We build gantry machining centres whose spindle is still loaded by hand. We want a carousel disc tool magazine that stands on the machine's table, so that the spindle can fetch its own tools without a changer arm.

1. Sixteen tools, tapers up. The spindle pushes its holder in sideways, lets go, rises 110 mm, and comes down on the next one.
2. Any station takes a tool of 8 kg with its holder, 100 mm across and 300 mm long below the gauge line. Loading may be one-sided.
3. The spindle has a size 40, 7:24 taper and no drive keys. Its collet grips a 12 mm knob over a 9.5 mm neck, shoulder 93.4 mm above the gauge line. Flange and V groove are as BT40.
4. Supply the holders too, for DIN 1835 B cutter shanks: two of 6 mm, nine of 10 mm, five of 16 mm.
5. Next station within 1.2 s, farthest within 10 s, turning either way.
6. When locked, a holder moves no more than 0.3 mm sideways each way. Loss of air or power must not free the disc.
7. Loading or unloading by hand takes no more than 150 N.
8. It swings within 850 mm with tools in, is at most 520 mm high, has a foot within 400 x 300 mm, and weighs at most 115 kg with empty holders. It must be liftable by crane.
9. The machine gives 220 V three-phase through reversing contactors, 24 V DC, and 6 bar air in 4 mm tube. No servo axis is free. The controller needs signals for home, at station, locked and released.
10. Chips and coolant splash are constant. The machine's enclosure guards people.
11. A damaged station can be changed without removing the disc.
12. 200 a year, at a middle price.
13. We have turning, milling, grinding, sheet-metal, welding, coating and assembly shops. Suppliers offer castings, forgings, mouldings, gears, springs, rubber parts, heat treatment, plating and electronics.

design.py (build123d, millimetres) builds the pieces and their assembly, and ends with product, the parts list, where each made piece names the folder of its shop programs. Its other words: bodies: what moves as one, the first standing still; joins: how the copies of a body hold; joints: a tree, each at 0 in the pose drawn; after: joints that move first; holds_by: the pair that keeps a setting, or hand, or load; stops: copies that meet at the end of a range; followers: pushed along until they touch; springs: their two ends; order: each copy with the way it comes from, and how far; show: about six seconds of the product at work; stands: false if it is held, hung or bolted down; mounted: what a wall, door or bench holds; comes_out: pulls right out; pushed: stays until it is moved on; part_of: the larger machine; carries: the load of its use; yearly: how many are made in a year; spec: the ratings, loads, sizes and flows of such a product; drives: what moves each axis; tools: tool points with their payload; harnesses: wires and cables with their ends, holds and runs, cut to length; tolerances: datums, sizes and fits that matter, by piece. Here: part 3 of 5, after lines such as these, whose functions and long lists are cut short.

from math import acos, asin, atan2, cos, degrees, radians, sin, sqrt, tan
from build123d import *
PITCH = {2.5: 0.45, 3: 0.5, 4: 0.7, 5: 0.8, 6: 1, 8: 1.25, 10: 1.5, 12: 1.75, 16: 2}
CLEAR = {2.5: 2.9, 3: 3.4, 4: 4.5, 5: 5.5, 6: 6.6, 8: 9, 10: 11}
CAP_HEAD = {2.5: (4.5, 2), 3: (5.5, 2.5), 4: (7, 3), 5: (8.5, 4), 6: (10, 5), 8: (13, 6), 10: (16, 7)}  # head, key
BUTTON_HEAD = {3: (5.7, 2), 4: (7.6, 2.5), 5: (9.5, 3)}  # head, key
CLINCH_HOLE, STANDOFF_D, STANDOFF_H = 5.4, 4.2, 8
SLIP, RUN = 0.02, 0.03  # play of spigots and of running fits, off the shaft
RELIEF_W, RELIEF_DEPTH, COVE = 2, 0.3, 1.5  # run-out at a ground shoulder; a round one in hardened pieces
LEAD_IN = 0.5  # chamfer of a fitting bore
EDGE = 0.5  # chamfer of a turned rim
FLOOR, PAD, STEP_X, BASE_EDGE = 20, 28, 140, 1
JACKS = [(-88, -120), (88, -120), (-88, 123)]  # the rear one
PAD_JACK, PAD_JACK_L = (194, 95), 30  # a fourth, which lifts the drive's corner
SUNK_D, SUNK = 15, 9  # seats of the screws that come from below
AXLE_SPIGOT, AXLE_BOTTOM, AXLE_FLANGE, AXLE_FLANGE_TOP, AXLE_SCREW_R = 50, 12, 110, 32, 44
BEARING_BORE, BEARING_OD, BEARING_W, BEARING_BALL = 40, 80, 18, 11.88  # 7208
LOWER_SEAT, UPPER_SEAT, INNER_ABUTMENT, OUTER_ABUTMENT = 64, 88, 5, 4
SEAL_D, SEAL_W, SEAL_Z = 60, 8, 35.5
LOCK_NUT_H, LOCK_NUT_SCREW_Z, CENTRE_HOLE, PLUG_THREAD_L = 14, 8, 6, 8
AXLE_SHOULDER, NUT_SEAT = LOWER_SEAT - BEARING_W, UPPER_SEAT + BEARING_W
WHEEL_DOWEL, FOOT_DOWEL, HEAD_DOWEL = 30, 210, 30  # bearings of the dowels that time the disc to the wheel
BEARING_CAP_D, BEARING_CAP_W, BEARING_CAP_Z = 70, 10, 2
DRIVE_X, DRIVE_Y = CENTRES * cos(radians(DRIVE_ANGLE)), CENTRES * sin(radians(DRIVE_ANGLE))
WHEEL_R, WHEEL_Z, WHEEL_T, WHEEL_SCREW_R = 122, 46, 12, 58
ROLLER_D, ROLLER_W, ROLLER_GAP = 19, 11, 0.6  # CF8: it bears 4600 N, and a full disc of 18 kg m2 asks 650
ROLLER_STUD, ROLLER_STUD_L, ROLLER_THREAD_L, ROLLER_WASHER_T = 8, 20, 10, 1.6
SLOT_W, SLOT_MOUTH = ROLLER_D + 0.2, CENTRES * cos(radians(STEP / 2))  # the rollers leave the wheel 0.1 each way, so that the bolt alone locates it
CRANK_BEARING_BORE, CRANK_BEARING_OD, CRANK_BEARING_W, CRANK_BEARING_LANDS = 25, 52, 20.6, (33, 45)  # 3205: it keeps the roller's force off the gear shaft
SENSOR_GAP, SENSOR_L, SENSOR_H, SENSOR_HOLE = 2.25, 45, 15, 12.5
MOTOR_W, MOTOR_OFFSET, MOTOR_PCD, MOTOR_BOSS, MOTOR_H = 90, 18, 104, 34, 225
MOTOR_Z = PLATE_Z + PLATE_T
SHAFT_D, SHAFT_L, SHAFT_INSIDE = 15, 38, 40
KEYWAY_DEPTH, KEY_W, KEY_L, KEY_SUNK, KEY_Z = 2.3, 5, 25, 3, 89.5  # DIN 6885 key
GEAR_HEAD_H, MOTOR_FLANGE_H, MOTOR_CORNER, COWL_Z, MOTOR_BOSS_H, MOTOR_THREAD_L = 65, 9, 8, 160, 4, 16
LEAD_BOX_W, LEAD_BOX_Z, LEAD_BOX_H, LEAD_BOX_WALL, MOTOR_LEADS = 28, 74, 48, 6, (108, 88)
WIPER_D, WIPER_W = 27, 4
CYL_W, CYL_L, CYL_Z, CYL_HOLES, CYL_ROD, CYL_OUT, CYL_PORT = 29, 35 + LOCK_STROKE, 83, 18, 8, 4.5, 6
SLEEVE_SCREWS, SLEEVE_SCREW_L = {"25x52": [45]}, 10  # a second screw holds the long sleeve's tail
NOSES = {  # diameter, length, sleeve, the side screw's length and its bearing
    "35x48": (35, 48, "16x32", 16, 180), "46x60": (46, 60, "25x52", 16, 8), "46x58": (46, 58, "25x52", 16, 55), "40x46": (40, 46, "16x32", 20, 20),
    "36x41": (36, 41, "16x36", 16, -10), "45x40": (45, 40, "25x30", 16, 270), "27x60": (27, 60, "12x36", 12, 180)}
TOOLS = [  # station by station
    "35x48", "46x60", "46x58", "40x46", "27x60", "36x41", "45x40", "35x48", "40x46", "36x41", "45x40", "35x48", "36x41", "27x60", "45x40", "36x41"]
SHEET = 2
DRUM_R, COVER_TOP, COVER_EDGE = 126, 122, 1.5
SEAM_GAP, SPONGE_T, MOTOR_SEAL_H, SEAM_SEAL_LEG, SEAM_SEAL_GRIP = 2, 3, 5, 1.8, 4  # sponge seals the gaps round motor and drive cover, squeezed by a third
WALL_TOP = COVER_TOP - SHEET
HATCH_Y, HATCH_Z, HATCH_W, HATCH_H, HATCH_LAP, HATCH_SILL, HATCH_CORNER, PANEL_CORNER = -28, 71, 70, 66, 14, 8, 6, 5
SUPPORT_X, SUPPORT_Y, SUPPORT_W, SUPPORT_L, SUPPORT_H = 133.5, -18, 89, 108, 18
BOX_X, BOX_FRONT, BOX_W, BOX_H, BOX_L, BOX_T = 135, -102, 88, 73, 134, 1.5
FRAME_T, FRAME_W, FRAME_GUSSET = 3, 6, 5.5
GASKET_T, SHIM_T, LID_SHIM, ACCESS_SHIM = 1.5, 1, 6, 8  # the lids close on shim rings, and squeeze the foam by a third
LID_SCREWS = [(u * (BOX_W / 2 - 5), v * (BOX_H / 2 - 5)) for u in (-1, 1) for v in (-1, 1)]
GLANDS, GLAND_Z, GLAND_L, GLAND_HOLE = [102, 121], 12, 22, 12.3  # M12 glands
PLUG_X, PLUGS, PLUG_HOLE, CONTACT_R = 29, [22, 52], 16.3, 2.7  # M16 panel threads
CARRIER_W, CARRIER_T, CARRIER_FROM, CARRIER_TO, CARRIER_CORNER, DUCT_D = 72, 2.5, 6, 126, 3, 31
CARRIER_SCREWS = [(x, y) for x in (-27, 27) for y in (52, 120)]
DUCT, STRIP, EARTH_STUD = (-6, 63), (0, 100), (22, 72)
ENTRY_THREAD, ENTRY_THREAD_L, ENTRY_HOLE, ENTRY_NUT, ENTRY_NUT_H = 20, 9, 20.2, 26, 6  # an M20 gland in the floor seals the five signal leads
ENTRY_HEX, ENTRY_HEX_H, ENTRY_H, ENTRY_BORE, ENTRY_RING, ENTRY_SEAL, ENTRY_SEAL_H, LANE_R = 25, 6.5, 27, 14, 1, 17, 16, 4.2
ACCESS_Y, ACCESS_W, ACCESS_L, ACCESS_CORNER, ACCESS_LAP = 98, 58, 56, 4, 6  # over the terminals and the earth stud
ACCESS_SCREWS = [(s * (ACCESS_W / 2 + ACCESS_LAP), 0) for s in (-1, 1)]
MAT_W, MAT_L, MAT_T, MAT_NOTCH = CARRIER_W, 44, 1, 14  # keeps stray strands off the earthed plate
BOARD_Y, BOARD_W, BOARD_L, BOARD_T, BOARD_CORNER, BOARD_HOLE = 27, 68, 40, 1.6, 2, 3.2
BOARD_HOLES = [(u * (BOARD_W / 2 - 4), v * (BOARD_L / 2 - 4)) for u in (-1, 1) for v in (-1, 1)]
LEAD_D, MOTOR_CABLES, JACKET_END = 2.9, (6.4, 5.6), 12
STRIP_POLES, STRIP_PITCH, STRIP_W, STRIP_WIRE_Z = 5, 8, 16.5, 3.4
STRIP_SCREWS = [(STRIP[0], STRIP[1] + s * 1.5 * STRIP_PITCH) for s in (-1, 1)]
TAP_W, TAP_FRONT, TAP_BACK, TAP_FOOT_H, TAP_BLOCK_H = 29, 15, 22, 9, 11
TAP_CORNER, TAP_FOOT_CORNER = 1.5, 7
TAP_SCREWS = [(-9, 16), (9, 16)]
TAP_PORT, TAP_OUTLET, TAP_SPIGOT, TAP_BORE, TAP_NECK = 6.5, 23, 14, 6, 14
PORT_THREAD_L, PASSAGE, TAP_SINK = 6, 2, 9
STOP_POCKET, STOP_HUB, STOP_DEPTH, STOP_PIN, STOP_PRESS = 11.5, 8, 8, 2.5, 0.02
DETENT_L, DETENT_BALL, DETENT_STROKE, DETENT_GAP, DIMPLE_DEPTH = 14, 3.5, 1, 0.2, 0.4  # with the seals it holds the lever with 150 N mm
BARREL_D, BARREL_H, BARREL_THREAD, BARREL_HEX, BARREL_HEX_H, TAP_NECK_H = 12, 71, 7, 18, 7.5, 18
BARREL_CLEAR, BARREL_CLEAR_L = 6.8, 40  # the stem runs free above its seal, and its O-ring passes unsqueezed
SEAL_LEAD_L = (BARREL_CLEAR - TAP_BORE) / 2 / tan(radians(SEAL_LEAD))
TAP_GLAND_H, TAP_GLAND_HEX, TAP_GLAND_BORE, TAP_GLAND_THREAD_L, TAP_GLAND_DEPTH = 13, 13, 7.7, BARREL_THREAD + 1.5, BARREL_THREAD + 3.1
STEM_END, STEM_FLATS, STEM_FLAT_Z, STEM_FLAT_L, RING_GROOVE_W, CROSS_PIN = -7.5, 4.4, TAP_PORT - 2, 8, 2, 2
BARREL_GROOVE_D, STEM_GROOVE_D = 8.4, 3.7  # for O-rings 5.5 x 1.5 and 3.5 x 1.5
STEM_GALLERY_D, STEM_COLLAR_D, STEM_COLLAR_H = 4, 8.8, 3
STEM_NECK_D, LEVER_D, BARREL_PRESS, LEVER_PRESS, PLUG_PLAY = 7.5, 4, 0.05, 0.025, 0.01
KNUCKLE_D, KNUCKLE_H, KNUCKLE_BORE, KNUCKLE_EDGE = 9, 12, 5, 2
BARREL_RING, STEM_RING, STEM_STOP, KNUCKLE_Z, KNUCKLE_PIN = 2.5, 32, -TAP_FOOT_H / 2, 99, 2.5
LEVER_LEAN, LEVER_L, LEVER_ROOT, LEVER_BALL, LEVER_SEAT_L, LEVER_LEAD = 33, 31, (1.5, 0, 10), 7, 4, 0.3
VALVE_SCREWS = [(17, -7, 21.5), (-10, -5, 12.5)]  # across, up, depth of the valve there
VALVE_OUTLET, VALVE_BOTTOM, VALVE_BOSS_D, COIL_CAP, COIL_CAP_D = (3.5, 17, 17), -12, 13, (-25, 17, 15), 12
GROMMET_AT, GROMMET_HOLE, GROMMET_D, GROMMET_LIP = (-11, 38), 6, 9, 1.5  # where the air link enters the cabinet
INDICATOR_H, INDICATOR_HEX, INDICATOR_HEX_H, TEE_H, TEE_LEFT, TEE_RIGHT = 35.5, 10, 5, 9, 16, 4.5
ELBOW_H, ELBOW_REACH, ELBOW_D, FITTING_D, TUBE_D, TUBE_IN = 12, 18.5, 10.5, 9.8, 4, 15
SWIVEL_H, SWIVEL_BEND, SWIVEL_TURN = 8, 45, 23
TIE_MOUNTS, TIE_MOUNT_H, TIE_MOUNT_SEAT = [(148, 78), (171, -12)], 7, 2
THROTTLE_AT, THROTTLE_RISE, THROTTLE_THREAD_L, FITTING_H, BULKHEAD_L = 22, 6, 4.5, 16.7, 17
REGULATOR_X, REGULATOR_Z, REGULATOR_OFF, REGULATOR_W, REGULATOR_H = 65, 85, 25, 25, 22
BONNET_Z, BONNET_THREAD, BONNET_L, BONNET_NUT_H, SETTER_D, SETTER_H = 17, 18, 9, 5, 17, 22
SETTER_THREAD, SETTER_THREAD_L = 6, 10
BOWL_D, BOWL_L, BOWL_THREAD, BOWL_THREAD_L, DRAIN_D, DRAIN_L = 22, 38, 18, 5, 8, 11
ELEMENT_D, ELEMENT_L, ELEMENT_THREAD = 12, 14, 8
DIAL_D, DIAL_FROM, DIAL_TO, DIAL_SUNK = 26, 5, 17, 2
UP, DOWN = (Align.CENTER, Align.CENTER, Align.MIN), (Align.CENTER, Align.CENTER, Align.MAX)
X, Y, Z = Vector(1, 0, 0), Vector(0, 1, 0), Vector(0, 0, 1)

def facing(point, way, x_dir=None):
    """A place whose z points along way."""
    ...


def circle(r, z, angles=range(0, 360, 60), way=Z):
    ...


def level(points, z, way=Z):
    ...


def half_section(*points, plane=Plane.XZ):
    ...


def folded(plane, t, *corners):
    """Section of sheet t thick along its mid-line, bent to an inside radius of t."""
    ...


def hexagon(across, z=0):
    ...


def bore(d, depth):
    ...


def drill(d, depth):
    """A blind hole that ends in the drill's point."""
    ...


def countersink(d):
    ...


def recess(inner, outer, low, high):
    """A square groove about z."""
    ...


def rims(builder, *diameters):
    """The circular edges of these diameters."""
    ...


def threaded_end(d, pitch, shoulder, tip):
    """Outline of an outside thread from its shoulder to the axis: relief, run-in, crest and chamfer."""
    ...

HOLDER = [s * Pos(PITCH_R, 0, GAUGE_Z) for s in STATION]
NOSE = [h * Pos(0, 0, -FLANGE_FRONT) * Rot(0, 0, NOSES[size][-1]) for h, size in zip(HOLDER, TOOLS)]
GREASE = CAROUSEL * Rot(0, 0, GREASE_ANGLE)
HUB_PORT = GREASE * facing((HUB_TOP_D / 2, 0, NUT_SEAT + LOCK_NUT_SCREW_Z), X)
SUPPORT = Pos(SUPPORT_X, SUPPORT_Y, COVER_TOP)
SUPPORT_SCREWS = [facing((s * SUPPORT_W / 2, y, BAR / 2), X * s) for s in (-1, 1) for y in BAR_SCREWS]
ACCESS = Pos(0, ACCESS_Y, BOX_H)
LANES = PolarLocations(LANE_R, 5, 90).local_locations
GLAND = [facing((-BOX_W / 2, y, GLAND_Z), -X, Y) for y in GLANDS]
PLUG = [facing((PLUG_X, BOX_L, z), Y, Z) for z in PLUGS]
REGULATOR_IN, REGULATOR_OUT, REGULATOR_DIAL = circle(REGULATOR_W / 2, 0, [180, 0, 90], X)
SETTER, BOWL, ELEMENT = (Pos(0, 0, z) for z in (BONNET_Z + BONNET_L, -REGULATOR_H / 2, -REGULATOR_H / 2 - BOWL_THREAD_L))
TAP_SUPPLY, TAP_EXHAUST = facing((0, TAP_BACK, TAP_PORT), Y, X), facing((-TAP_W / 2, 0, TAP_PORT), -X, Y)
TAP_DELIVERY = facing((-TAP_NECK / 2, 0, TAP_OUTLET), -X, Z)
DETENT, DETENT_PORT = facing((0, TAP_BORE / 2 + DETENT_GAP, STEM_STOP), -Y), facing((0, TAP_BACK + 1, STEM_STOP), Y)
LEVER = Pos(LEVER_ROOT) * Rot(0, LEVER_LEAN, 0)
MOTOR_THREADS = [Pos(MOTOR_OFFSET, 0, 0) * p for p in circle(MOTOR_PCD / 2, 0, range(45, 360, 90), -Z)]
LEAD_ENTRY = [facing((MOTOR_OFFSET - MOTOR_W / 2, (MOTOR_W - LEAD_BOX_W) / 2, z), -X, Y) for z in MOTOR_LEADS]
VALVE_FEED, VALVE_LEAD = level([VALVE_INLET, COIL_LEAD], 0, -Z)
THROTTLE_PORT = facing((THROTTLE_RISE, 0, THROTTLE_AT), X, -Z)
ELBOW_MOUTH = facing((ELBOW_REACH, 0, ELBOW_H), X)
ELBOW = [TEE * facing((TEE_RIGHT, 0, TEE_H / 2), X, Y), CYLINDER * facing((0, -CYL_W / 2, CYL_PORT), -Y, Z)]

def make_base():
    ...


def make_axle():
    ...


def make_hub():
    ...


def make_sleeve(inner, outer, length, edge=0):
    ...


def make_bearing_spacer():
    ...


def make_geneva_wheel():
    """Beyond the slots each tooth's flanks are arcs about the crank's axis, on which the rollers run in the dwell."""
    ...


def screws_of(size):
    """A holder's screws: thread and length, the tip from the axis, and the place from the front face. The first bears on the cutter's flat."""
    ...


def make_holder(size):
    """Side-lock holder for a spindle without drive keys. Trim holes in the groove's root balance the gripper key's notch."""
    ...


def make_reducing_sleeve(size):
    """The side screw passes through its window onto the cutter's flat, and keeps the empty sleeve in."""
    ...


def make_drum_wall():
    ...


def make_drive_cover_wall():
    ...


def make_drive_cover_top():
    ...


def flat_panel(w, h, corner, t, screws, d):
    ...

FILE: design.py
def make_box_support():
    w, length, h, relief = (SUPPORT_W - SHEET) / 2, (SUPPORT_L - SHEET) / 2, SUPPORT_H - SHEET / 2, 2.5 * SHEET
    with BuildPart() as support:
        extrude(folded(Plane.XZ, SHEET, (-w, 0), (-w, h), (w, h), (w, 0)), amount=SUPPORT_L / 2 - relief, both=True)
        extrude(folded(Plane.YZ, SHEET, (-length, 0), (-length, h), (length, h), (length, 0)), amount=SUPPORT_W / 2 - relief, both=True)
        with Locations((0, -length), (0, length)):  # below the bend reliefs the flanges close the corners
            Box(SUPPORT_W, SHEET, SUPPORT_H - relief, align=UP)
        with Locations((-w, 0), (w, 0)):
            Box(SHEET, SUPPORT_L - 2 * SHEET - 1, SUPPORT_H - relief, align=UP)
        with Locations((BOX_X - SUPPORT_X, BOX_FRONT - SUPPORT_Y, SUPPORT_H)):
            with Locations(*CARRIER_SCREWS):
                bore(CLEAR[4], SHEET)
            with Locations(DUCT):
                bore(DUCT_D, SHEET)
        with Locations(*SUPPORT_SCREWS):
            bore(CLEAR[3], SHEET)
        tube = (SUPPORT.inverse() * ELBOW[0] * ELBOW_MOUTH).position
        with Locations((tube.X, -SUPPORT_L / 2)):  # the air tube's notch runs through the bend
            Box(TUBE_D + 3, 2 * relief, SUPPORT_H, align=UP, mode=Mode.SUBTRACT)
    return support.part


def make_box_hood():
    w, h = (BOX_W - BOX_T) / 2, BOX_H - BOX_T / 2
    with BuildPart() as hood:
        extrude(folded(Plane.XZ, BOX_T, (-w, 0), (-w, h), (w, h), (w, 0)), amount=BOX_L, dir=Y)
        with Locations(*GLAND):
            bore(GLAND_HOLE, BOX_T)
        with BuildSketch(Plane(ACCESS)):
            RectangleRounded(ACCESS_W, ACCESS_L, ACCESS_CORNER)
        extrude(amount=-BOX_T, mode=Mode.SUBTRACT)
        with Locations(*[ACCESS * p for p in level(ACCESS_SCREWS, 0)]):
            bore(CLINCH_HOLE, BOX_T)
    return hood.part


def make_box_floor():
    m = BOX_T / 2
    with BuildPart() as floor:
        extrude(folded(Plane.YZ, BOX_T, (0, m), (BOX_L - m, m), (BOX_L - m, BOX_H - BOX_T)), amount=BOX_W / 2 - BOX_T, both=True)
        fillet(floor.edges().filter_by(Axis.Y).group_by(Axis.Z)[-1], BOX_T)
        with Locations(*level(CARRIER_SCREWS + STRIP_SCREWS, BOX_T)):
            bore(CLEAR[4], BOX_T)
        with Locations((*DUCT, BOX_T)):
            bore(ENTRY_HOLE, BOX_T)
        with Locations(*PLUG):
            bore(PLUG_HOLE, BOX_T)
    return floor.part


def mouth_frame(inset, t, hole):
    with BuildPart() as frame:
        add(flat_panel(BOX_W - 2 * inset, BOX_H - 2 * inset, 2 * BOX_T - inset, t, LID_SCREWS, hole))
        with BuildSketch() as opening:
            Rectangle(BOX_W - 2 * FRAME_W, BOX_H - 2 * FRAME_W)
            chamfer(opening.vertices(), FRAME_GUSSET)
        extrude(amount=t, mode=Mode.SUBTRACT)
    return frame.part


def make_box_frame():
    return mouth_frame(BOX_T, FRAME_T, 3)


def make_lid_gasket():
    return mouth_frame(0, GASKET_T, LID_SHIM)


def make_box_lid():
    return flat_panel(BOX_W, BOX_H, 2 * BOX_T, BOX_T, LID_SCREWS, CLEAR[3])


def access_panel(t, hole):
    return flat_panel(ACCESS_W + 4 * ACCESS_LAP, ACCESS_L + 2 * ACCESS_LAP, PANEL_CORNER, t, ACCESS_SCREWS, hole)


def make_terminal_cover():
    return access_panel(BOX_T, CLEAR[4])


def make_terminal_gasket():
    with BuildPart() as gasket:
        add(access_panel(GASKET_T, ACCESS_SHIM))
        with BuildSketch():
            RectangleRounded(ACCESS_W, ACCESS_L, ACCESS_CORNER)
        extrude(amount=GASKET_T, mode=Mode.SUBTRACT)
    return gasket.part


def make_carrier_plate():
    with BuildPart() as plate:
        with BuildSketch():
            with Locations((0, CARRIER_FROM)):
                RectangleRounded(CARRIER_W, CARRIER_TO - CARRIER_FROM, CARRIER_CORNER, align=(Align.CENTER, Align.MIN))
            board = [(x, y + BOARD_Y) for x, y in BOARD_HOLES]
            for places, d in ((CARRIER_SCREWS, CLINCH_HOLE), (board, STANDOFF_D), ([DUCT], DUCT_D), ([EARTH_STUD], 4), (STRIP_SCREWS, 2.5)):
                with Locations(*places):
                    Circle(d / 2, mode=Mode.SUBTRACT)
        extrude(amount=CARRIER_T)
    return plate.part


def make_terminal_insulator():
    with BuildPart() as mat:
        with BuildSketch():
            with Locations(STRIP):
                RectangleRounded(MAT_W, MAT_L, CARRIER_CORNER)
            with Locations(*[(s * MAT_W / 2, CARRIER_SCREWS[-1][1]) for s in (-1, 1)]):  # clear of the carrier's nuts
                RectangleRounded(2 * MAT_NOTCH, MAT_NOTCH, CARRIER_CORNER, mode=Mode.SUBTRACT)
            with Locations(*STRIP_SCREWS):
                Circle(CLEAR[2.5] / 2, mode=Mode.SUBTRACT)
        extrude(amount=MAT_T)
    return mat.part


def make_junction_board():
    return flat_panel(BOARD_W, BOARD_L, BOARD_CORNER, BOARD_T, BOARD_HOLES, BOARD_HOLE)


# ---- Hand valve: a ground plug in a honed bore, whose two flats open either the supply or the exhaust
def stop_pocket():
    """The stop pin swings a quarter turn in it."""
    with BuildSketch() as pocket:
        with Locations((-STOP_PIN / 2, STOP_PIN / 2)):
            RectangleRounded(STOP_POCKET, STOP_POCKET, 2, align=(Align.MIN, Align.MAX))
    return pocket.sketch


def make_valve_foot():
    with BuildPart() as foot:
        with BuildSketch():
            with Locations((0, -TAP_FRONT - 1)):
                RectangleRounded(TAP_W + 1, TAP_FRONT + TAP_BACK + 2, TAP_FOOT_CORNER, align=(Align.CENTER, Align.MIN))
        extrude(amount=-TAP_FOOT_H)
        extrude(stop_pocket(), amount=-STOP_DEPTH, mode=Mode.SUBTRACT)
        bore(STOP_HUB, STOP_DEPTH)
        with Locations(DETENT_PORT):
            bore(6, TAP_BACK - 1)
        with Locations(*TAP_SCREWS):
            bore(CLEAR[4], TAP_FOOT_H)
    return foot.part


def make_valve_block():
    with BuildPart() as block:
        with BuildSketch():
            with Locations((0, -TAP_FRONT)):
                RectangleRounded(TAP_W, TAP_FRONT + TAP_BACK, TAP_CORNER, align=(Align.CENTER, Align.MIN))
        extrude(amount=TAP_BLOCK_H)
        Hole(TAP_SPIGOT / 2)
        for port, depth in ((TAP_SUPPLY, TAP_BACK), (TAP_EXHAUST, TAP_W / 2)):
            with Locations(port):
                bore(5, PORT_THREAD_L)
                bore(5 - PITCH[5], depth)
        with Locations(*level(TAP_SCREWS, TAP_BLOCK_H)):
            bore(CLEAR[4], TAP_BLOCK_H)
            countersink(TAP_SINK)
    return block.part


def ring_groove(inner, outer, z):
    recess(inner, outer, z - RING_GROOVE_W / 2, z + RING_GROOVE_W / 2)


def make_valve_barrel():
    r, shank, clear, top = (TAP_SPIGOT + BARREL_PRESS) / 2, BARREL_D / 2, BARREL_CLEAR / 2, BARREL_H + BARREL_THREAD
    with BuildPart() as barrel:
        revolve(half_section((0, 0), (r - 0.3, 0), (r, 1), (r, TAP_BLOCK_H), (shank, TAP_BLOCK_H), (shank, BARREL_H),
                             *threaded_end(10, 1, BARREL_H, top)), Axis.Z)
        extrude(hexagon(BARREL_HEX, TAP_BLOCK_H), amount=BARREL_HEX_H)
        extrude(Rot(0, 0, 30) * hexagon(TAP_NECK, TAP_BLOCK_H), amount=TAP_NECK_H)
        Hole(TAP_BORE / 2)
        revolve(half_section((0, top), (clear, top), (clear, top - BARREL_CLEAR_L),
                             *[(x, top - BARREL_CLEAR_L - SEAL_LEAD_L) for x in (TAP_BORE / 2, 0)]), Axis.Z, mode=Mode.SUBTRACT)
        ring_groove(0, BARREL_GROOVE_D / 2, BARREL_RING)
        with Locations(*circle(r, TAP_PORT, [90, 180], X)):
            bore(PASSAGE, r)
        with Locations(TAP_DELIVERY):
            bore(5, TAP_NECK / 2)
    return barrel.part


def make_valve_stem():
    r, collar, spigot, top = (TAP_BORE - PLUG_PLAY) / 2, BARREL_H + BARREL_THREAD, (KNUCKLE_BORE - SLIP) / 2, KNUCKLE_Z + KNUCKLE_BORE - 0.5
    gallery, rim, neck, seat = STEM_GALLERY_D / 2, STEM_COLLAR_D / 2, STEM_NECK_D / 2, collar + STEM_COLLAR_H
    with BuildPart() as stem:
        revolve(half_section((0, STEM_END), (r - EDGE, STEM_END), (r, STEM_END + EDGE), (r, TAP_BLOCK_H), (gallery, TAP_BLOCK_H), (gallery, TAP_OUTLET + 3), (r, TAP_OUTLET + 3),
                             (r, collar), (rim, collar), (rim, seat), (neck, seat), (neck, KNUCKLE_Z), (spigot, KNUCKLE_Z), (spigot, top), (0, top)), Axis.Z)
        ring_groove(STEM_GROOVE_D / 2, r, STEM_RING)
        recess(r - RELIEF_DEPTH, r, collar - RELIEF_W, collar)
        with Locations((0, 0, STEM_FLAT_Z)), GridLocations(1, 2 * STEM_FLATS, 1, 2):
            Box(TAP_BORE, STEM_FLATS, STEM_FLAT_L, align=UP, mode=Mode.SUBTRACT)
        with Locations(facing((r, 0, STEM_STOP), X)):
            bore(STOP_PIN - STOP_PRESS, TAP_BORE)  # cut with an undersize dowel reamer
        with Locations(facing((0, r, STEM_STOP), Y)):  # the detent's ball sits here when the valve is open, and in the pin's hole when it is shut
            drill(STOP_PIN, DIMPLE_DEPTH)
        with Locations(facing((0, r, KNUCKLE_Z + KNUCKLE_PIN), Y)):
            bore(CROSS_PIN, TAP_BORE)
    return stem.part


def make_valve_gland():
    r, h = TAP_GLAND_HEX / 2 - 0.2, TAP_GLAND_H
    with BuildPart() as gland:
        extrude(hexagon(TAP_GLAND_HEX), amount=h)
        revolve(half_section((0, 0), (r, 0), (r + 2, 1.2), (r + 2, h - 1.2), (r, h), (0, h)), Axis.Z, mode=Mode.INTERSECT)
        with Locations(facing((0, 0, 0), -Z)):
            bore(10, TAP_GLAND_THREAD_L)
            bore(9, TAP_GLAND_DEPTH)
            bore(TAP_GLAND_BORE, h)
    return gland.part


def make_valve_knuckle():
    with BuildPart() as knuckle:
        Cylinder(KNUCKLE_D / 2, KNUCKLE_H, align=UP)
        fillet(knuckle.edges().sort_by(Axis.Z)[-1], KNUCKLE_EDGE)
        split(bisect_by=Plane(LEVER), keep=Keep.BOTTOM)
        with Locations(facing((0, 0, 0), -Z)):
            bore(KNUCKLE_BORE, KNUCKLE_BORE)
            countersink(KNUCKLE_BORE + LEAD_IN)
        with Locations(LEVER):
            drill(LEVER_D, LEVER_SEAT_L)
        with Locations(facing((0, KNUCKLE_D / 2, KNUCKLE_PIN), Y)):
            bore(CROSS_PIN, KNUCKLE_D)
    return knuckle.part


def make_valve_lever():
    with BuildPart() as lever:
        with Locations((0, 0, LEVER_L)):
            Cylinder((LEVER_D + LEVER_PRESS) / 2, LEVER_L + LEVER_SEAT_L - 0.5, align=DOWN)
            Sphere(LEVER_BALL / 2)
        chamfer(lever.edges().sort_by(Axis.Z)[0], LEVER_LEAD)
    return lever.part


# ---- Bought: fasteners
def screw_shank(d, length):
    c = min(0.12 * d, 0.6)
    return (0, -length), (d / 2 - c, -length), (d / 2, c - length)


def make_cap_screw(d, length, head_h=None):
    (head, key), h = CAP_HEAD[d], head_h or d
    with BuildPart() as screw:
        revolve(half_section(*screw_shank(d, length), (d / 2, 0), (head / 2, 0), (head / 2, 0.9 * h), (head / 2 - 0.1 * h, h), (0, h)), Axis.Z)
        extrude(hexagon(key, h), amount=-0.55 * h, mode=Mode.SUBTRACT)
    return screw.part


def make_button_screw(d, length):
    (head, key), h = BUTTON_HEAD[d], 0.55 * d
    with BuildPart() as screw:
        with BuildSketch(Plane.XZ):
            with BuildLine():
                Polyline((0.62 * key, h), (0, h), *screw_shank(d, length), (d / 2, 0), (head / 2, 0), (head / 2, 0.15 * h))
                RadiusArc((head / 2, 0.15 * h), (0.62 * key, h), -0.6 * head)
            make_face()
        revolve(axis=Axis.Z)
        extrude(hexagon(key, h), amount=-0.6 * h, mode=Mode.SUBTRACT)
    return screw.part


def make_countersunk_screw(d, length):
    with BuildPart() as screw:
        revolve(half_section(*screw_shank(d, length), (d / 2, -0.62 * d), (1.12 * d, 0), (0, 0)), Axis.Z)
        extrude(hexagon(BUTTON_HEAD[d][1]), amount=-0.45 * d, mode=Mode.SUBTRACT)
    return screw.part


def make_set_screw(d, length):
    with BuildPart() as screw:
        revolve(half_section(*screw_shank(d, length), (d / 2, 0), (0, 0)), Axis.Z)
        extrude(hexagon(d / 2), amount=-0.4 * d, mode=Mode.SUBTRACT)
    return screw.part


def make_nut(d, across, h):
    with BuildPart() as nut:
        Cylinder(0.58 * across, h, align=UP)
        chamfer(nut.edges().filter_by(GeomType.CIRCLE), min(0.06 * across, h / 4))
        extrude(hexagon(across), amount=h, mode=Mode.INTERSECT)
        Hole(d / 2)
    return nut.part


def make_stiff_nut(d, across, flats, h):
    with BuildPart() as nut:
        extrude(hexagon(across), amount=flats)
        revolve(half_section((0, flats), (0.47 * across, flats), (0.4 * across, h), (0, h)), Axis.Z)
        Hole(d / 2)
    return nut.part


def make_pin(d, length):
    with BuildPart() as pin:
        Cylinder(d / 2, length, align=UP)
        chamfer(pin.edges().filter_by(GeomType.CIRCLE), 0.1 * d)
    return pin.part


def make_spring_pin(d, length):
    with BuildPart() as pin:
        add(make_pin(d, length))
        Hole(0.3 * d)
        Box(d, 0.1 * d, length, align=(Align.MIN, Align.CENTER, Align.MIN), mode=Mode.SUBTRACT)
    return pin.part


def make_clinch_nut():
    with BuildPart() as nut:
        revolve(half_section((2, -0.9), (CLINCH_HOLE / 2, -0.9), (CLINCH_HOLE / 2, 0), (3.95, 0), (3.95, 2), (2, 2)), Axis.Z)
    return nut.part


def make_shaft_key():
    with BuildPart() as key:
        with BuildSketch():
            SlotOverall(KEY_L, KEY_W)
        extrude(amount=KEY_W)
    return key.part


def make_detent_body():
    r, lip = DETENT_BALL / 2, 0.2
    with BuildPart() as body:
        Cylinder(3, DETENT_L, align=DOWN)
        chamfer(rims(body, 6), EDGE)
        bore(DETENT_BALL - 0.1, lip)  # rolled in, it keeps the ball
        recess(0, r + 0.05, -0.6 * DETENT_L, -lip)  # room for the spring
        with Locations((0, 0, -DETENT_L)):
            Box(6, 1, 1.2, align=UP, mode=Mode.SUBTRACT)
    return body.part


def make_detent_ball():
    with BuildPart() as ball:
        Sphere(DETENT_BALL / 2)
    return ball.part


# ---- Bought: bearings and seals
def make_bearing_outer_ring():
    mean, ball = (BEARING_BORE + BEARING_OD) / 4, BEARING_BALL
    with BuildPart() as ring:
        with BuildSketch(Plane.XZ):  # a high shoulder at the back, relieved at the front
            Polygon((mean + 0.2 * ball, 0), (BEARING_OD / 2, 0), (BEARING_OD / 2, BEARING_W), (mean + 0.47 * ball, BEARING_W),
                    (mean + 0.47 * ball, BEARING_W / 2), (mean + 0.2 * ball, BEARING_W / 2), align=None)
            with Locations((mean, BEARING_W / 2)):
                Circle(0.52 * ball, mode=Mode.SUBTRACT)
        revolve(axis=Axis.Z)
        chamfer(ring.edges().filter_by(GeomType.CIRCLE).group_by(SortBy.RADIUS)[-1], 1.1)
    return ring.part


def make_bearing_inner_ring():
    mean, ball = (BEARING_BORE + BEARING_OD) / 4, BEARING_BALL
    with BuildPart() as ring:
        with BuildSketch(Plane.XZ):
            Polygon((BEARING_BORE / 2, 0), (mean - 0.3 * ball, 0), (mean - 0.3 * ball, BEARING_W), (BEARING_BORE / 2, BEARING_W), align=None)
            with Locations((mean, BEARING_W / 2)):  # the cage
                Rectangle(0.24 * ball, 0.86 * BEARING_W)
        revolve(axis=Axis.Z)
        chamfer(ring.edges().filter_by(GeomType.CIRCLE).group_by(SortBy.RADIUS)[0], 1.1)
        with Locations((0, 0, BEARING_W / 2)), PolarLocations(mean, 13):
            Sphere(ball / 2)
    return ring.part


def make_crank_inner_ring():
    with BuildPart() as ring:
        add(make_sleeve(CRANK_BEARING_BORE, CRANK_BEARING_LANDS[0], CRANK_BEARING_W))
        chamfer(rims(ring, CRANK_BEARING_BORE), 1)
    return ring.part


def make_crank_outer_ring():
    lip, land, sunk = CRANK_BEARING_LANDS[0] + 2 * RUN, CRANK_BEARING_LANDS[1], 0.5
    with BuildPart() as ring:  # with its two seals, and the balls behind them, as one solid
        add(make_sleeve(lip, CRANK_BEARING_OD, CRANK_BEARING_W))
        chamfer(rims(ring, CRANK_BEARING_OD), 1)
        for z in (0, CRANK_BEARING_W - sunk):
            recess(0, land / 2, z, z + sunk)
    return ring.part


def make_lock_nut():
    with BuildPart() as nut:
        revolve(half_section((BEARING_BORE / 2, 0), (26, 0), (29, 3), (29, LOCK_NUT_H), (BEARING_BORE / 2, LOCK_NUT_H)), Axis.Z)
        with PolarLocations(29, 3, 60):  # for a pronged socket, from above
            Box(5, 6, LOCK_NUT_H, align=UP, mode=Mode.SUBTRACT)
        with Locations(*circle(29, LOCK_NUT_SCREW_Z, [0, 120, 240], X)):  # locking screws, a little sunk
            bore(6, 1)
            bore(3, 2)
    return nut.part


def make_hub_seal():
    r, outer = SEAL_D / 2, BEARING_OD / 2
    with BuildPart() as seal:
        revolve(half_section((outer - 0.7, 0), (outer, 0.8), (outer, SEAL_W - 0.8), (outer - 0.7, SEAL_W), (outer - 2.8, SEAL_W), (outer - 2.8, 2.2), (r + 2.4, 2.2),
                             (r + 2.2, 4), (r + 3.2, 5.3), (r + 2.6, 7.6), (r + 1.8, 7.6), (r, 5.8), (r + 1.6, 2.2), (r + 1.8, 0)), Axis.Z)
    return seal.part


def make_bolt_wiper():
    r, outer = (SLOT_W - RUN) / 2, WIPER_D / 2
    with BuildPart() as wiper:
        revolve(half_section((outer, 0), (outer, 0.5 - WIPER_W), (outer - 0.3, -WIPER_W), (r + 0.6, -WIPER_W), (r + 0.6, -2), (r, -0.8), (r + 0.8, -0.4),
                             (r + 1.8, -2), (outer - 1.5, -2), (outer - 1.5, 0)), Axis.Z)
    return wiper.part

def make_seam_seal(corner, slant, foot):
    """Edge trim with a sponge nose. It runs up the drive cover's wall from its foot, and along the top to the motor's seal."""
    w, depth, top, squeeze = SHEET + 2 * SEAM_SEAL_LEG, SPONGE_T + SEAM_SEAL_GRIP, COVER_TOP + SEAM_SEAL_LEG, SPONGE_T - SEAM_GAP
    bend = Pos(corner) * Pos(0, -squeeze, top)
    with BuildPart() as seal:
        with Locations(bend):
            Box(w, depth, top - foot, align=(Align.CENTER, Align.MIN, Align.MAX))
        Cylinder(DRUM_R - SPONGE_T / 4, top, align=UP, mode=Mode.SUBTRACT)  # on the drum the whole nose bears, and takes its curve
        with Locations(bend):
            Box(MOTOR_W / 2, depth, w, (0, 0, slant), (Align.MIN if corner[0] < DRIVE_X else Align.MAX, Align.MIN, Align.MAX))
        with Locations((DRIVE_X + MOTOR_OFFSET, DRIVE_Y)):
            Box(MOTOR_W + 2 * SPONGE_T, 2 * MOTOR_W, top, align=UP, mode=Mode.SUBTRACT)
        add([make_drive_cover_wall(), Pos(0, 0, WALL_TOP) * make_drive_cover_top(), Pos(0, -SPONGE_T / 4) * make_drum_wall()], mode=Mode.SUBTRACT)
    return seal.part


def make_bearing_cap():
    with BuildPart() as cap:
        Cylinder(BEARING_CAP_D / 2, BEARING_CAP_W, align=UP)
        chamfer(rims(cap, BEARING_CAP_D), 0.7)
        with Locations((0, 0, BEARING_CAP_W)):
            bore(BEARING_CAP_D - 4, BEARING_CAP_W - 1.5)
    return cap.part


def make_follower_stud():
    stud, race, collar, collar_t, end = ROLLER_STUD / 2, 5, 6.5, 1.6, -ROLLER_W - 2 * ROLLER_GAP
    with BuildPart() as follower:
        revolve(half_section((0, end), (collar, end), (collar, end + collar_t), (race, end + collar_t), (race, -collar_t), (collar, -collar_t),
                             (collar, 0), (stud, 0), (stud, ROLLER_STUD_L), (0, ROLLER_STUD_L)), Axis.Z)
        chamfer(follower.edges().sort_by(Axis.Z)[-1], 0.6)
        extrude(hexagon(4, end), amount=4, mode=Mode.SUBTRACT)
    return follower.part


def make_follower_roller():
    needles, collar, deep = 10.04, 6.6, 1.05
    with BuildPart() as roller:
        add(make_sleeve(needles, ROLLER_D, ROLLER_W))
        chamfer(rims(roller, ROLLER_D), 0.3)
        for z in (0, ROLLER_W - deep):
            recess(0, collar, z, z + deep)
    return roller.part


def make_o_ring(inside, cord):
    with BuildPart() as ring:
        Torus((inside + cord) / 2, cord / 2)
    return ring.part


def make_grease_nipple():
    with BuildPart() as nipple:
        revolve(half_section((0.8, -7), (3, -7), (3, 0), (5.5, 0), (5.5, 0.6), (5, 1), (3.5, 1), (2, 0.3), (0.8, -2)), Axis.Z)
    return nipple.part


# ---- Bought: drives; gears, windings, brake, piston and return spring are left solid
def make_gear_motor():
    r, seam, stator = MOTOR_W / 2, 0.5, GEAR_HEAD_H + MOTOR_FLANGE_H
    with BuildPart() as motor:
        for z, h, shrink in ((0, GEAR_HEAD_H - seam, 0), (GEAR_HEAD_H - seam, seam, 2 * seam), (GEAR_HEAD_H, MOTOR_FLANGE_H, 0)):
            with BuildSketch(Plane.XY.offset(z)), Locations((MOTOR_OFFSET, 0)):
                RectangleRounded(MOTOR_W - shrink, MOTOR_W - shrink, MOTOR_CORNER)
            extrude(amount=h)
        axis = Plane(origin=(MOTOR_OFFSET, 0, 0), x_dir=X, z_dir=-Y)
        shell = half_section((0, stator), (r - 2, stator), (r - 2, COWL_Z), (r - seam, COWL_Z), (r - seam, MOTOR_H - 6), (r - 6, MOTOR_H), (0, MOTOR_H), plane=axis)
        revolve(shell, Axis(axis.origin, Z))  # stator, and the cowl over brake and fan
        with BuildSketch(Plane.XY.offset(MOTOR_H)), Locations((MOTOR_OFFSET, 0)), PolarLocations(25, 16):
            SlotOverall(20, 4)
        extrude(amount=-3, mode=Mode.SUBTRACT)
        with BuildSketch(Plane.XY.offset(LEAD_BOX_Z)), Locations((MOTOR_OFFSET - r, r)):
            RectangleRounded(LEAD_BOX_W, LEAD_BOX_W, LEAD_BOX_WALL, align=(Align.MIN, Align.MAX))
        extrude(amount=LEAD_BOX_H)
        with Locations(*LEAD_ENTRY):
            bore(12, LEAD_BOX_WALL)
        Cylinder((MOTOR_BOSS - SLIP) / 2, MOTOR_BOSS_H, align=DOWN)
        with Locations(facing((0, 0, -MOTOR_BOSS_H), -Z)):
            bore(SHAFT_D + 2 * RUN, SHAFT_INSIDE + MOTOR_BOSS_H)
        with Locations(*MOTOR_THREADS):
            bore(8, MOTOR_THREAD_L)
    return motor.part


def make_gear_motor_shaft():
    r, top = SHAFT_D / 2, SHAFT_INSIDE - 0.1
    with BuildPart() as shaft:
        revolve(half_section((0, -SHAFT_L), (r - EDGE, -SHAFT_L), (r, EDGE - SHAFT_L), (r, top), (0, top)), Axis.Z)
        with BuildSketch(Plane(origin=(r - KEY_SUNK, 0, KEY_Z - MOTOR_Z), x_dir=Z, z_dir=X)):
            SlotOverall(KEY_L, KEY_W)
        extrude(amount=KEY_SUNK, mode=Mode.SUBTRACT)
    return shaft.part


def make_lock_cylinder():
    cap = 2 * CYL_PORT
    with BuildPart() as body:
        for z, side, h in ((0, CYL_W, cap), (cap, CYL_W - 0.6, CYL_L - 2 * cap), (CYL_L - cap, CYL_W, cap)):  # cap, barrel, cap
            with BuildSketch(Plane.XY.offset(z)):
                RectangleRounded(side, side, 2.9)
            extrude(amount=h)
        with GridLocations(CYL_W, 1, 2, 1):  # grooves for the switches
            Box(9, 5.2, CYL_L, align=UP, mode=Mode.SUBTRACT)
        with Locations((0, 0, CYL_L)):
            bore(CYL_ROD + 0.1, CYL_L - cap)
            with GridLocations(CYL_HOLES, CYL_HOLES, 2, 2):
                bore(3.3, CYL_L)
                bore(4, 10)
        with Locations(*[facing((0, -CYL_W / 2, z), -Y) for z in (CYL_PORT, CYL_L - CYL_PORT)]):
            bore(5, 4.5)
    return body.part


def make_lock_cylinder_rod():
    with BuildPart() as rod:
        with Locations((0, 0, CYL_L + CYL_OUT)):
            Cylinder(CYL_ROD / 2, CYL_L + CYL_OUT - 2 * CYL_PORT, align=DOWN)
            bore(4, 11)
            with GridLocations(7 + 2, 1, 2, 1):
                Box(2, CYL_ROD, CYL_OUT - 1, align=DOWN, mode=Mode.SUBTRACT)
    return rod.part


# ---- Bought: air fittings and valves, with M5 ports for 4 mm tube; poppets, needles and diaphragms are plain passages
def port_stud():
    Cylinder(2.5, 3.5, align=DOWN)


def tube_socket(length, d=FITTING_D):
    """A push-in socket with its release collar, along z."""
    stop = length - TUBE_IN
    side = half_section((0, 0), (d / 2, 0), (d / 2, length - 2.2), (3, length - 2.2), (3, length - 1), (4.5, length - 1), (4.5, length), (0, length))
    way = half_section((0, 0), (1.25, 0), (1.25, stop), (TUBE_D / 2 + 0.05, stop), (TUBE_D / 2 + 0.05, length), (0, length))
    add(Solid.revolve(side.face(), 360, Axis.Z))
    add(Solid.revolve(way.face(), 360, Axis.Z), mode=Mode.SUBTRACT)


def make_elbow(height=ELBOW_H, bend=90):
    with BuildPart() as elbow:
        port_stud()
        extrude(hexagon(8), amount=3)
        Cylinder(3.8, height, align=UP)
        with Locations(Pos(0, 0, height) * Rot(0, bend, 0)):
            Sphere(ELBOW_D / 2 + 0.2)
            tube_socket(ELBOW_REACH, ELBOW_D)
        with Locations((0, 0, height + 1)):
            bore(2.2, height + 5)
    return elbow.part


def make_straight_fitting():
    with BuildPart() as fitting:
        port_stud()
        extrude(hexagon(10), amount=4)
        tube_socket(FITTING_H)
        Hole(1.25)
    return fitting.part


def make_bulkhead_union():
    with BuildPart() as union:
        extrude(hexagon(14), amount=4)
        Cylinder(6, 9, align=DOWN)
        with Locations(facing((0, 0, 0), Z), facing((0, 0, 0), -Z)):
            tube_socket(BULKHEAD_L)
    return union.part


def make_regulator():
    with BuildPart() as body:
        with BuildSketch():
            RectangleRounded(REGULATOR_W, REGULATOR_W, 4)
        extrude(amount=REGULATOR_H / 2, both=True)
        Cylinder(REGULATOR_W / 2 - 0.5, BONNET_Z, align=UP)
        Cylinder(BONNET_THREAD / 2, BONNET_Z + BONNET_L, align=UP)
        with Locations(SETTER):
            Cylinder(SETTER_THREAD / 2, SETTER_THREAD_L, align=UP)
        for seat, d in ((BOWL, BOWL_THREAD), (ELEMENT, ELEMENT_THREAD)):
            with Locations(seat):
                Cylinder(d / 2, BOWL_THREAD_L, align=DOWN)
        with Locations(REGULATOR_IN, REGULATOR_OUT, REGULATOR_DIAL):
            bore(5, PORT_THREAD_L)
        for port, d, depth in ((REGULATOR_IN, 2.5, REGULATOR_W), (REGULATOR_DIAL, 1.5, REGULATOR_W / 2)):
            with Locations(port):
                bore(d, depth)
    return body.part


def make_regulator_knob():
    with BuildPart() as knob:
        Cylinder(SETTER_D / 2, SETTER_H, align=UP)
        fillet(knob.edges().sort_by(Axis.Z)[-1], 1.5)
        with Locations((0, 0, 5)), PolarLocations(SETTER_D / 2 + 0.7, 12, 15):
            Cylinder(1.5, SETTER_H, align=UP, mode=Mode.SUBTRACT)
        Cylinder(SETTER_THREAD / 2, SETTER_THREAD_L + 2, align=UP, mode=Mode.SUBTRACT)
    return knob.part


def make_filter_bowl():
    with BuildPart() as bowl:
        Cylinder(BOWL_D / 2, BOWL_L, align=DOWN)
        fillet(bowl.edges().sort_by(Axis.Z)[0], 6)
        offset(amount=(BOWL_THREAD - BOWL_D) / 2, openings=bowl.faces().sort_by(Axis.Z)[-1])
        with Locations((0, 0, -BOWL_L)):  # drain cock
            Cylinder(DRAIN_D / 4, DRAIN_L, align=DOWN)
        extrude(hexagon(DRAIN_D, -BOWL_L), amount=-DRAIN_L / 2)
    return bowl.part


def make_filter_element():
    r, core = ELEMENT_D / 2, ELEMENT_THREAD / 2
    with BuildPart() as element:  # a sintered cup over the baffle that keeps the water down
        revolve(half_section((core, 0), (r, 0), (r, -ELEMENT_L), (r + 2, -ELEMENT_L - 2), (0, -ELEMENT_L - 2), (0, -ELEMENT_L), (core, -ELEMENT_L)), Axis.Z)
    return element.part


def make_air_gauge():
    r = DIAL_D / 2
    with BuildPart() as gauge:
        port_stud()
        extrude(hexagon(10), amount=DIAL_FROM)
        Hole(0.75)
        revolve(half_section((0, DIAL_FROM), (r - 1.5, DIAL_FROM), (r, DIAL_FROM + 1.5), (r, DIAL_TO), (0, DIAL_TO)), Axis.Z)
        with Locations((0, 0, DIAL_TO)):
            bore(DIAL_D - 2, DIAL_SUNK)
        with BuildSketch(Plane.XY.offset(DIAL_TO - DIAL_SUNK)):  # a tick for each bar, and the pointer at 6
            with PolarLocations(r - 3, 11, -135, 270, endpoint=True):
                Rectangle(2.5, 0.5)
            with Locations(Rot(0, 0, -27)):
                Polygon((-3, -1), (r - 5, 0), (-3, 1), align=None)
            Circle(1.5)
        extrude(amount=0.5)
    return gauge.part


def make_silencer():
    with BuildPart() as silencer:
        revolve(half_section((1.25, -3.5), (2.5, -3.5), (2.5, 0), (4.5, 0), (4.5, 7), (6.5, 8), (6.5, 20), (5, 22), (0, 22), (0, 18), (1.25, 18)), Axis.Z)
        with Locations(*circle(6.5, 14, range(0, 360, 90), X)):
            bore(1.2, 6)
    return silencer.part


def make_exhaust_throttle():
    with BuildPart() as throttle:
        port_stud()
        extrude(hexagon(8), amount=4)
        revolve(half_section((0, 4), (2.5, 4), (2.5, 9), (3, 9), (3, 12), (2, 13), (0, 13)), Axis.Z)
        Hole(1)
    return throttle.part


def make_breather():
    with BuildPart() as breather:
        port_stud()
        extrude(hexagon(8), amount=3)
        Hole(1)
    return breather.part


def make_flow_control():
    with BuildPart() as body:
        revolve(half_section((1.25, -3.5), (2.5, -3.5), (2.5, 0), (3.5, 0), (3.5, 10), (4.5, 10), (4.5, 27), (3, 27), (3, 31.5), (0, 31.5),
                             (0, THROTTLE_AT + 2), (1.25, THROTTLE_AT + 2)), Axis.Z)
        extrude(hexagon(9, 27), amount=3)
        with Locations(THROTTLE_PORT):
            Cylinder(4, THROTTLE_THREAD_L, align=DOWN)
            bore(5, THROTTLE_THREAD_L)
            bore(2.2, THROTTLE_RISE)
    return body.part


def make_flow_control_swivel():
    return make_elbow(SWIVEL_H, SWIVEL_BEND)


def make_solenoid_valve():
    ox, oy, oz = VALVE_OUTLET
    with BuildPart() as valve:
        with BuildSketch():  # coil
            with Locations((-30, VALVE_BOTTOM + 2)):
                RectangleRounded(32, 31, 2, align=Align.MIN)
        extrude(amount=VALVE_SCREWS[1][2])
        with BuildSketch():  # body
            with Locations((-2, VALVE_BOTTOM)):
                RectangleRounded(24, oy - VALVE_BOTTOM, 1, align=Align.MIN)
        extrude(amount=VALVE_SCREWS[0][2])
        with Locations((15, oy, 8)):  # lamp housing
            Box(10, 6, 10)
        with Locations(COIL_CAP):
            Cylinder(COIL_CAP_D / 2, 12, align=DOWN)
        chamfer(max(rims(valve, COIL_CAP_D), key=lambda e: e.center().Z), 1)
        with Locations(facing(VALVE_OUTLET, Y)):  # boss of outlet and exhaust
            Cylinder(VALVE_BOSS_D / 2, oy - VALVE_BOTTOM, align=DOWN)
        with Locations(VALVE_FEED):
            bore(5, 5)
            bore(2.2, 10)
        with Locations(facing((22, 10, 11), X)):  # guard of the manual override
            Cylinder(6, 5, align=UP)
            Cylinder(4.5, 11, align=UP)
        with Locations(facing((ox, oy, oz), Y), facing((ox, VALVE_BOTTOM, oz), -Y)):
            bore(5, 5)
            bore(2.2, 16)  # at rest the outlet is open to the exhaust
        with Locations(*[(x, y, depth) for x, y, depth in VALVE_SCREWS]):
            Hole(3.3 / 2)
    return valve.part


def make_override_button():
    return make_pin(3.5, 3)


def make_pressure_indicator():
    with BuildPart() as indicator:
        revolve(half_section((1.25, -3.5), (2.5, -3.5), (2.5, 0), (4.5, 0), (4.5, 13), (5.5, 13), (5.5, 16), (4.8, 16), (4.8, INDICATOR_H),
                             (2.5, INDICATOR_H), (2.5, INDICATOR_H - 5), (1.25, INDICATOR_H - 5)), Axis.Z)
        with Locations((0, 0, INDICATOR_H - INDICATOR_HEX_H)):
            add(make_nut(5, INDICATOR_HEX, INDICATOR_HEX_H))
        add(make_indicator_flag(), mode=Mode.SUBTRACT)
    return indicator.part


def make_indicator_flag():
    with BuildPart() as flag:
        revolve(half_section((3.5, 17), (4.8, 17), (4.8, 29), (3.5, 29), plane=Plane.XZ.rotated((0, 0, -150))), Axis.Z, 55)
    return flag.part


def make_tee():
    with BuildPart() as tee:
        with BuildSketch(Plane.YZ.offset(-TEE_LEFT)):
            RectangleRounded(TEE_H, TEE_H, 1.5, align=(Align.CENTER, Align.MIN))
        extrude(amount=TEE_LEFT + TEE_RIGHT)
        port_stud()
        with Locations(facing((TEE_RIGHT, 0, TEE_H / 2), X), facing((-TEE_LEFT, 0, TEE_H / 2), -X)):
            bore(5, 6)
            bore(2.5, TEE_LEFT)
        with Locations((0, 0, TEE_H / 2)):
            bore(2, TEE_H)
    return tee.part


def make_blanking_plug():
    with BuildPart() as plug:
        revolve(half_section((0, -4), (2.5, -4), (2.5, 0), (3, 0), (3, 9), (2.5, 9), (2.5, 16), (2, 16.5), (0, 16.5)), Axis.Z)
    return plug.part


# ---- Bought: electrics
def make_proximity_sensor():
    with BuildPart() as sensor:
        revolve(half_section((0, 0), (0, -SENSOR_L), (3, -SENSOR_L), (5, 5 - SENSOR_L), (5, 10 - SENSOR_L), (6, 10 - SENSOR_L), (6, -0.5), (5.5, 0)), Axis.Z)
    return sensor.part


def make_reed_switch():
    with BuildPart() as switch:
        Box(20, 5.2, 4.5, align=DOWN)
    return switch.part


def make_cable_gland():
    with BuildPart() as gland:
        revolve(half_section((0, -6), (5.3, -6), (6, -5.3), (6, 0), (5.8, 0), (5.8, 8), (6.8, 8), (6.8, 17), (5, 19), (4.5, GLAND_L), (0, GLAND_L)), Axis.Z)
        add(make_nut(8, 14, 4.6))
        Hole(3.25)
    return gland.part


def make_panel_plug():
    with BuildPart() as plug:
        revolve(half_section((6, -8), (7.3, -8), (8, -7.3), (8, 0), (6, 0), (6, 15), (4.1, 15), (4.1, -2), (6, -2)), Axis.Z)
        add(make_nut(10, 19, 4))
    return plug.part


def make_plug_insert(pins, earth_lead=0):
    """The last contact stands out by earth_lead, so that it makes first and breaks last."""
    with BuildPart() as insert:
        revolve(half_section((0, -10), (6, -10), (6, -2), (4.1, -2), (4.1, 5), (0, 5)), Axis.Z)
        for n, contact in enumerate(PolarLocations(CONTACT_R, pins).local_locations, 1):
            with Locations(Pos(0, 0, 5) * contact):
                Cylinder(0.5, 7 + earth_lead * (n == pins), align=UP)
    return insert.part


def make_signal_gland():
    r, neck, end, dome = ENTRY_THREAD / 2, ENTRY_THREAD / 2 + 0.6, ENTRY_RING - ENTRY_THREAD_L, ENTRY_HEX - 1
    with BuildPart() as gland:  # body and dome nut as one
        revolve(half_section((0, end), (r - 0.7, end), (r, end + 0.7), (r, ENTRY_RING), (neck, ENTRY_RING), (neck, ENTRY_H / 2), (dome / 2, ENTRY_H / 2),
                             (dome / 2, ENTRY_H), (0, ENTRY_H)), Axis.Z)
        fillet(gland.edges().sort_by(Axis.Z)[-1], 4)
        for z, h in ((ENTRY_RING, ENTRY_HEX_H - ENTRY_RING), (ENTRY_HEX_H + 1, 10)):
            add(Pos(0, 0, z) * make_nut(ENTRY_BORE, ENTRY_HEX, h))
        Hole(ENTRY_BORE / 2)
        recess(0, ENTRY_SEAL / 2, ENTRY_HEX_H, ENTRY_HEX_H + ENTRY_SEAL_H)
    return gland.part


def make_signal_gland_insert():
    with BuildPart() as insert:
        Cylinder(ENTRY_SEAL / 2, ENTRY_SEAL_H, align=UP)
        with Locations(*LANES):  # closed on the leads
            Hole(LEAD_D / 2)
    return insert.part


def make_grommet():
    with BuildPart() as grommet:
        with Locations((0, 0, GROMMET_LIP / 2), (0, 0, -SHEET - GROMMET_LIP / 2)):
            Cylinder(GROMMET_D / 2, GROMMET_LIP)
        fillet(rims(grommet, GROMMET_D), 0.4 * GROMMET_LIP)
        Cylinder(GROMMET_HOLE / 2, SHEET, align=DOWN)
        Hole(TUBE_D / 2)
        fillet(rims(grommet, TUBE_D), 0.2 * GROMMET_LIP)
    return grommet.part


def make_tie_mount():
    with BuildPart() as mount:
        with BuildSketch():
            RectangleRounded(15, 10, 2)
        extrude(amount=TIE_MOUNT_H)
        with Locations((0, 0, TIE_MOUNT_H - 2.3)):
            Box(15, 5, 1.6, mode=Mode.SUBTRACT)
        with Locations((0, 0, TIE_MOUNT_H)):
            bore(6.2, TIE_MOUNT_H - TIE_MOUNT_SEAT)
            bore(CLEAR[3], TIE_MOUNT_H)
    return mount.part


def make_terminal_strip():
    with BuildPart() as strip:
        Box(STRIP_PITCH * STRIP_POLES - 3, 5.1, 4, align=UP)
        with GridLocations(STRIP_PITCH, 1, STRIP_POLES, 1):
            Box(STRIP_PITCH - 2, STRIP_W, 6.4, align=UP)
        with GridLocations(STRIP_PITCH, 8.4, STRIP_POLES, 2):
            Cylinder(2.9, 13, align=UP)
            with Locations((0, 0, 13)):
                bore(4.4, 2)
        with Locations((0, 0, 7)), GridLocations(STRIP_PITCH, 1, STRIP_POLES - 1, 1):
            bore(2.7, 7)
            bore(4.8, 3)
        with GridLocations(STRIP_PITCH, 1, STRIP_POLES, 1), Locations(facing((0, STRIP_W / 2, STRIP_WIRE_Z), Y)):
            bore(2.8, STRIP_W)
    return strip.part


def stations_with(size):
    """The stations that have a holder, or a reducing sleeve, of this size."""
    return [k for k, nose in enumerate(TOOLS) if size in (nose, NOSES[nose][2])]


SIDE_SCREW_SIZES = {"Side screw": (8, 16), "Short side screw": (6, 12), "Long side screw": (8, 20), "Sleeve screw": (8, SLEEVE_SCREW_L)}
SIDE_SCREWS = {name: [(k, tip, z) for k, nose in enumerate(TOOLS) for screw, tip, z in screws_of(nose) if screw == size] for name, size in SIDE_SCREW_SIZES.items()}


def at(places, piece, within=Location()):
    return [within * place * piece for place in places]


def holders(size):
    return at([HOLDER[k] for k in stations_with(size)], make_holder(size))


def sleeves(size):
    return at([NOSE[k] * Pos(0, 0, -NOSES[TOOLS[k]][1]) for k in stations_with(size)], make_reducing_sleeve(size))


def side_screws(name):
    thread, length = SIDE_SCREW_SIZES[name]
    return at([NOSE[k] * facing((tip + length, 0, z - NOSES[TOOLS[k]][1]), X) for k, tip, z in SIDE_SCREWS[name]], make_set_screw(thread, length))


if __name__ == "__main__":
    bearings = [facing((0, 0, LOWER_SEAT), -Z), Pos(0, 0, UPPER_SEAT)]
    m8x25, m8x35, m4x8, m8_nut = make_cap_screw(8, 25), make_cap_screw(8, 35), make_button_screw(4, 8), make_stiff_nut(8, 13, 6.8, 9.2)
    m4x10, clinch_nut, gland, plug, nipple = make_cap_screw(4, 10), make_clinch_nut(), make_cable_gland(), make_panel_plug(), make_grease_nipple()
    assembly = Compound(children=[
        Location() * make_base(),  # Base-1
        *at(level(JACKS, FLOOR), make_cap_screw(10, 20, 6)),  # Jack screw
        Pos(*PAD_JACK, PAD_JACK_L) * make_cap_screw(10, PAD_JACK_L, 6),  # Pad jack screw-1
        Location() * make_axle(),  # Axle-1
        *at(circle(AXLE_SCREW_R, SUNK, way=-Z), make_cap_screw(8, 20)),  # Axle screw
        *at(bearings, make_bearing_inner_ring()),  # Bearing inner ring
        *at(bearings, make_bearing_outer_ring()),  # Bearing outer ring
        Pos(0, 0, LOWER_SEAT) * make_bearing_spacer(),  # Bearing spacer-1
        GREASE * Pos(0, 0, NUT_SEAT) * make_lock_nut(),  # Bearing lock nut-1
        facing((0, 0, SEAL_Z + SEAL_W), -Z) * make_hub_seal(),  # Hub seal-1
        Location() * make_hub(),  # Hub-1
        HUB_PORT * make_set_screw(6, 6),  # Hub plug-1
        Pos(0, 0, WHEEL_Z) * make_geneva_wheel(),  # Geneva wheel-1
        *at(circle(WHEEL_SCREW_R, WHEEL_Z, way=-Z), m8x25),  # Wheel screw
        *at(circle(WHEEL_SCREW_R, WHEEL_Z, [WHEEL_DOWEL]), make_pin(8, 24)),  # Wheel dowel
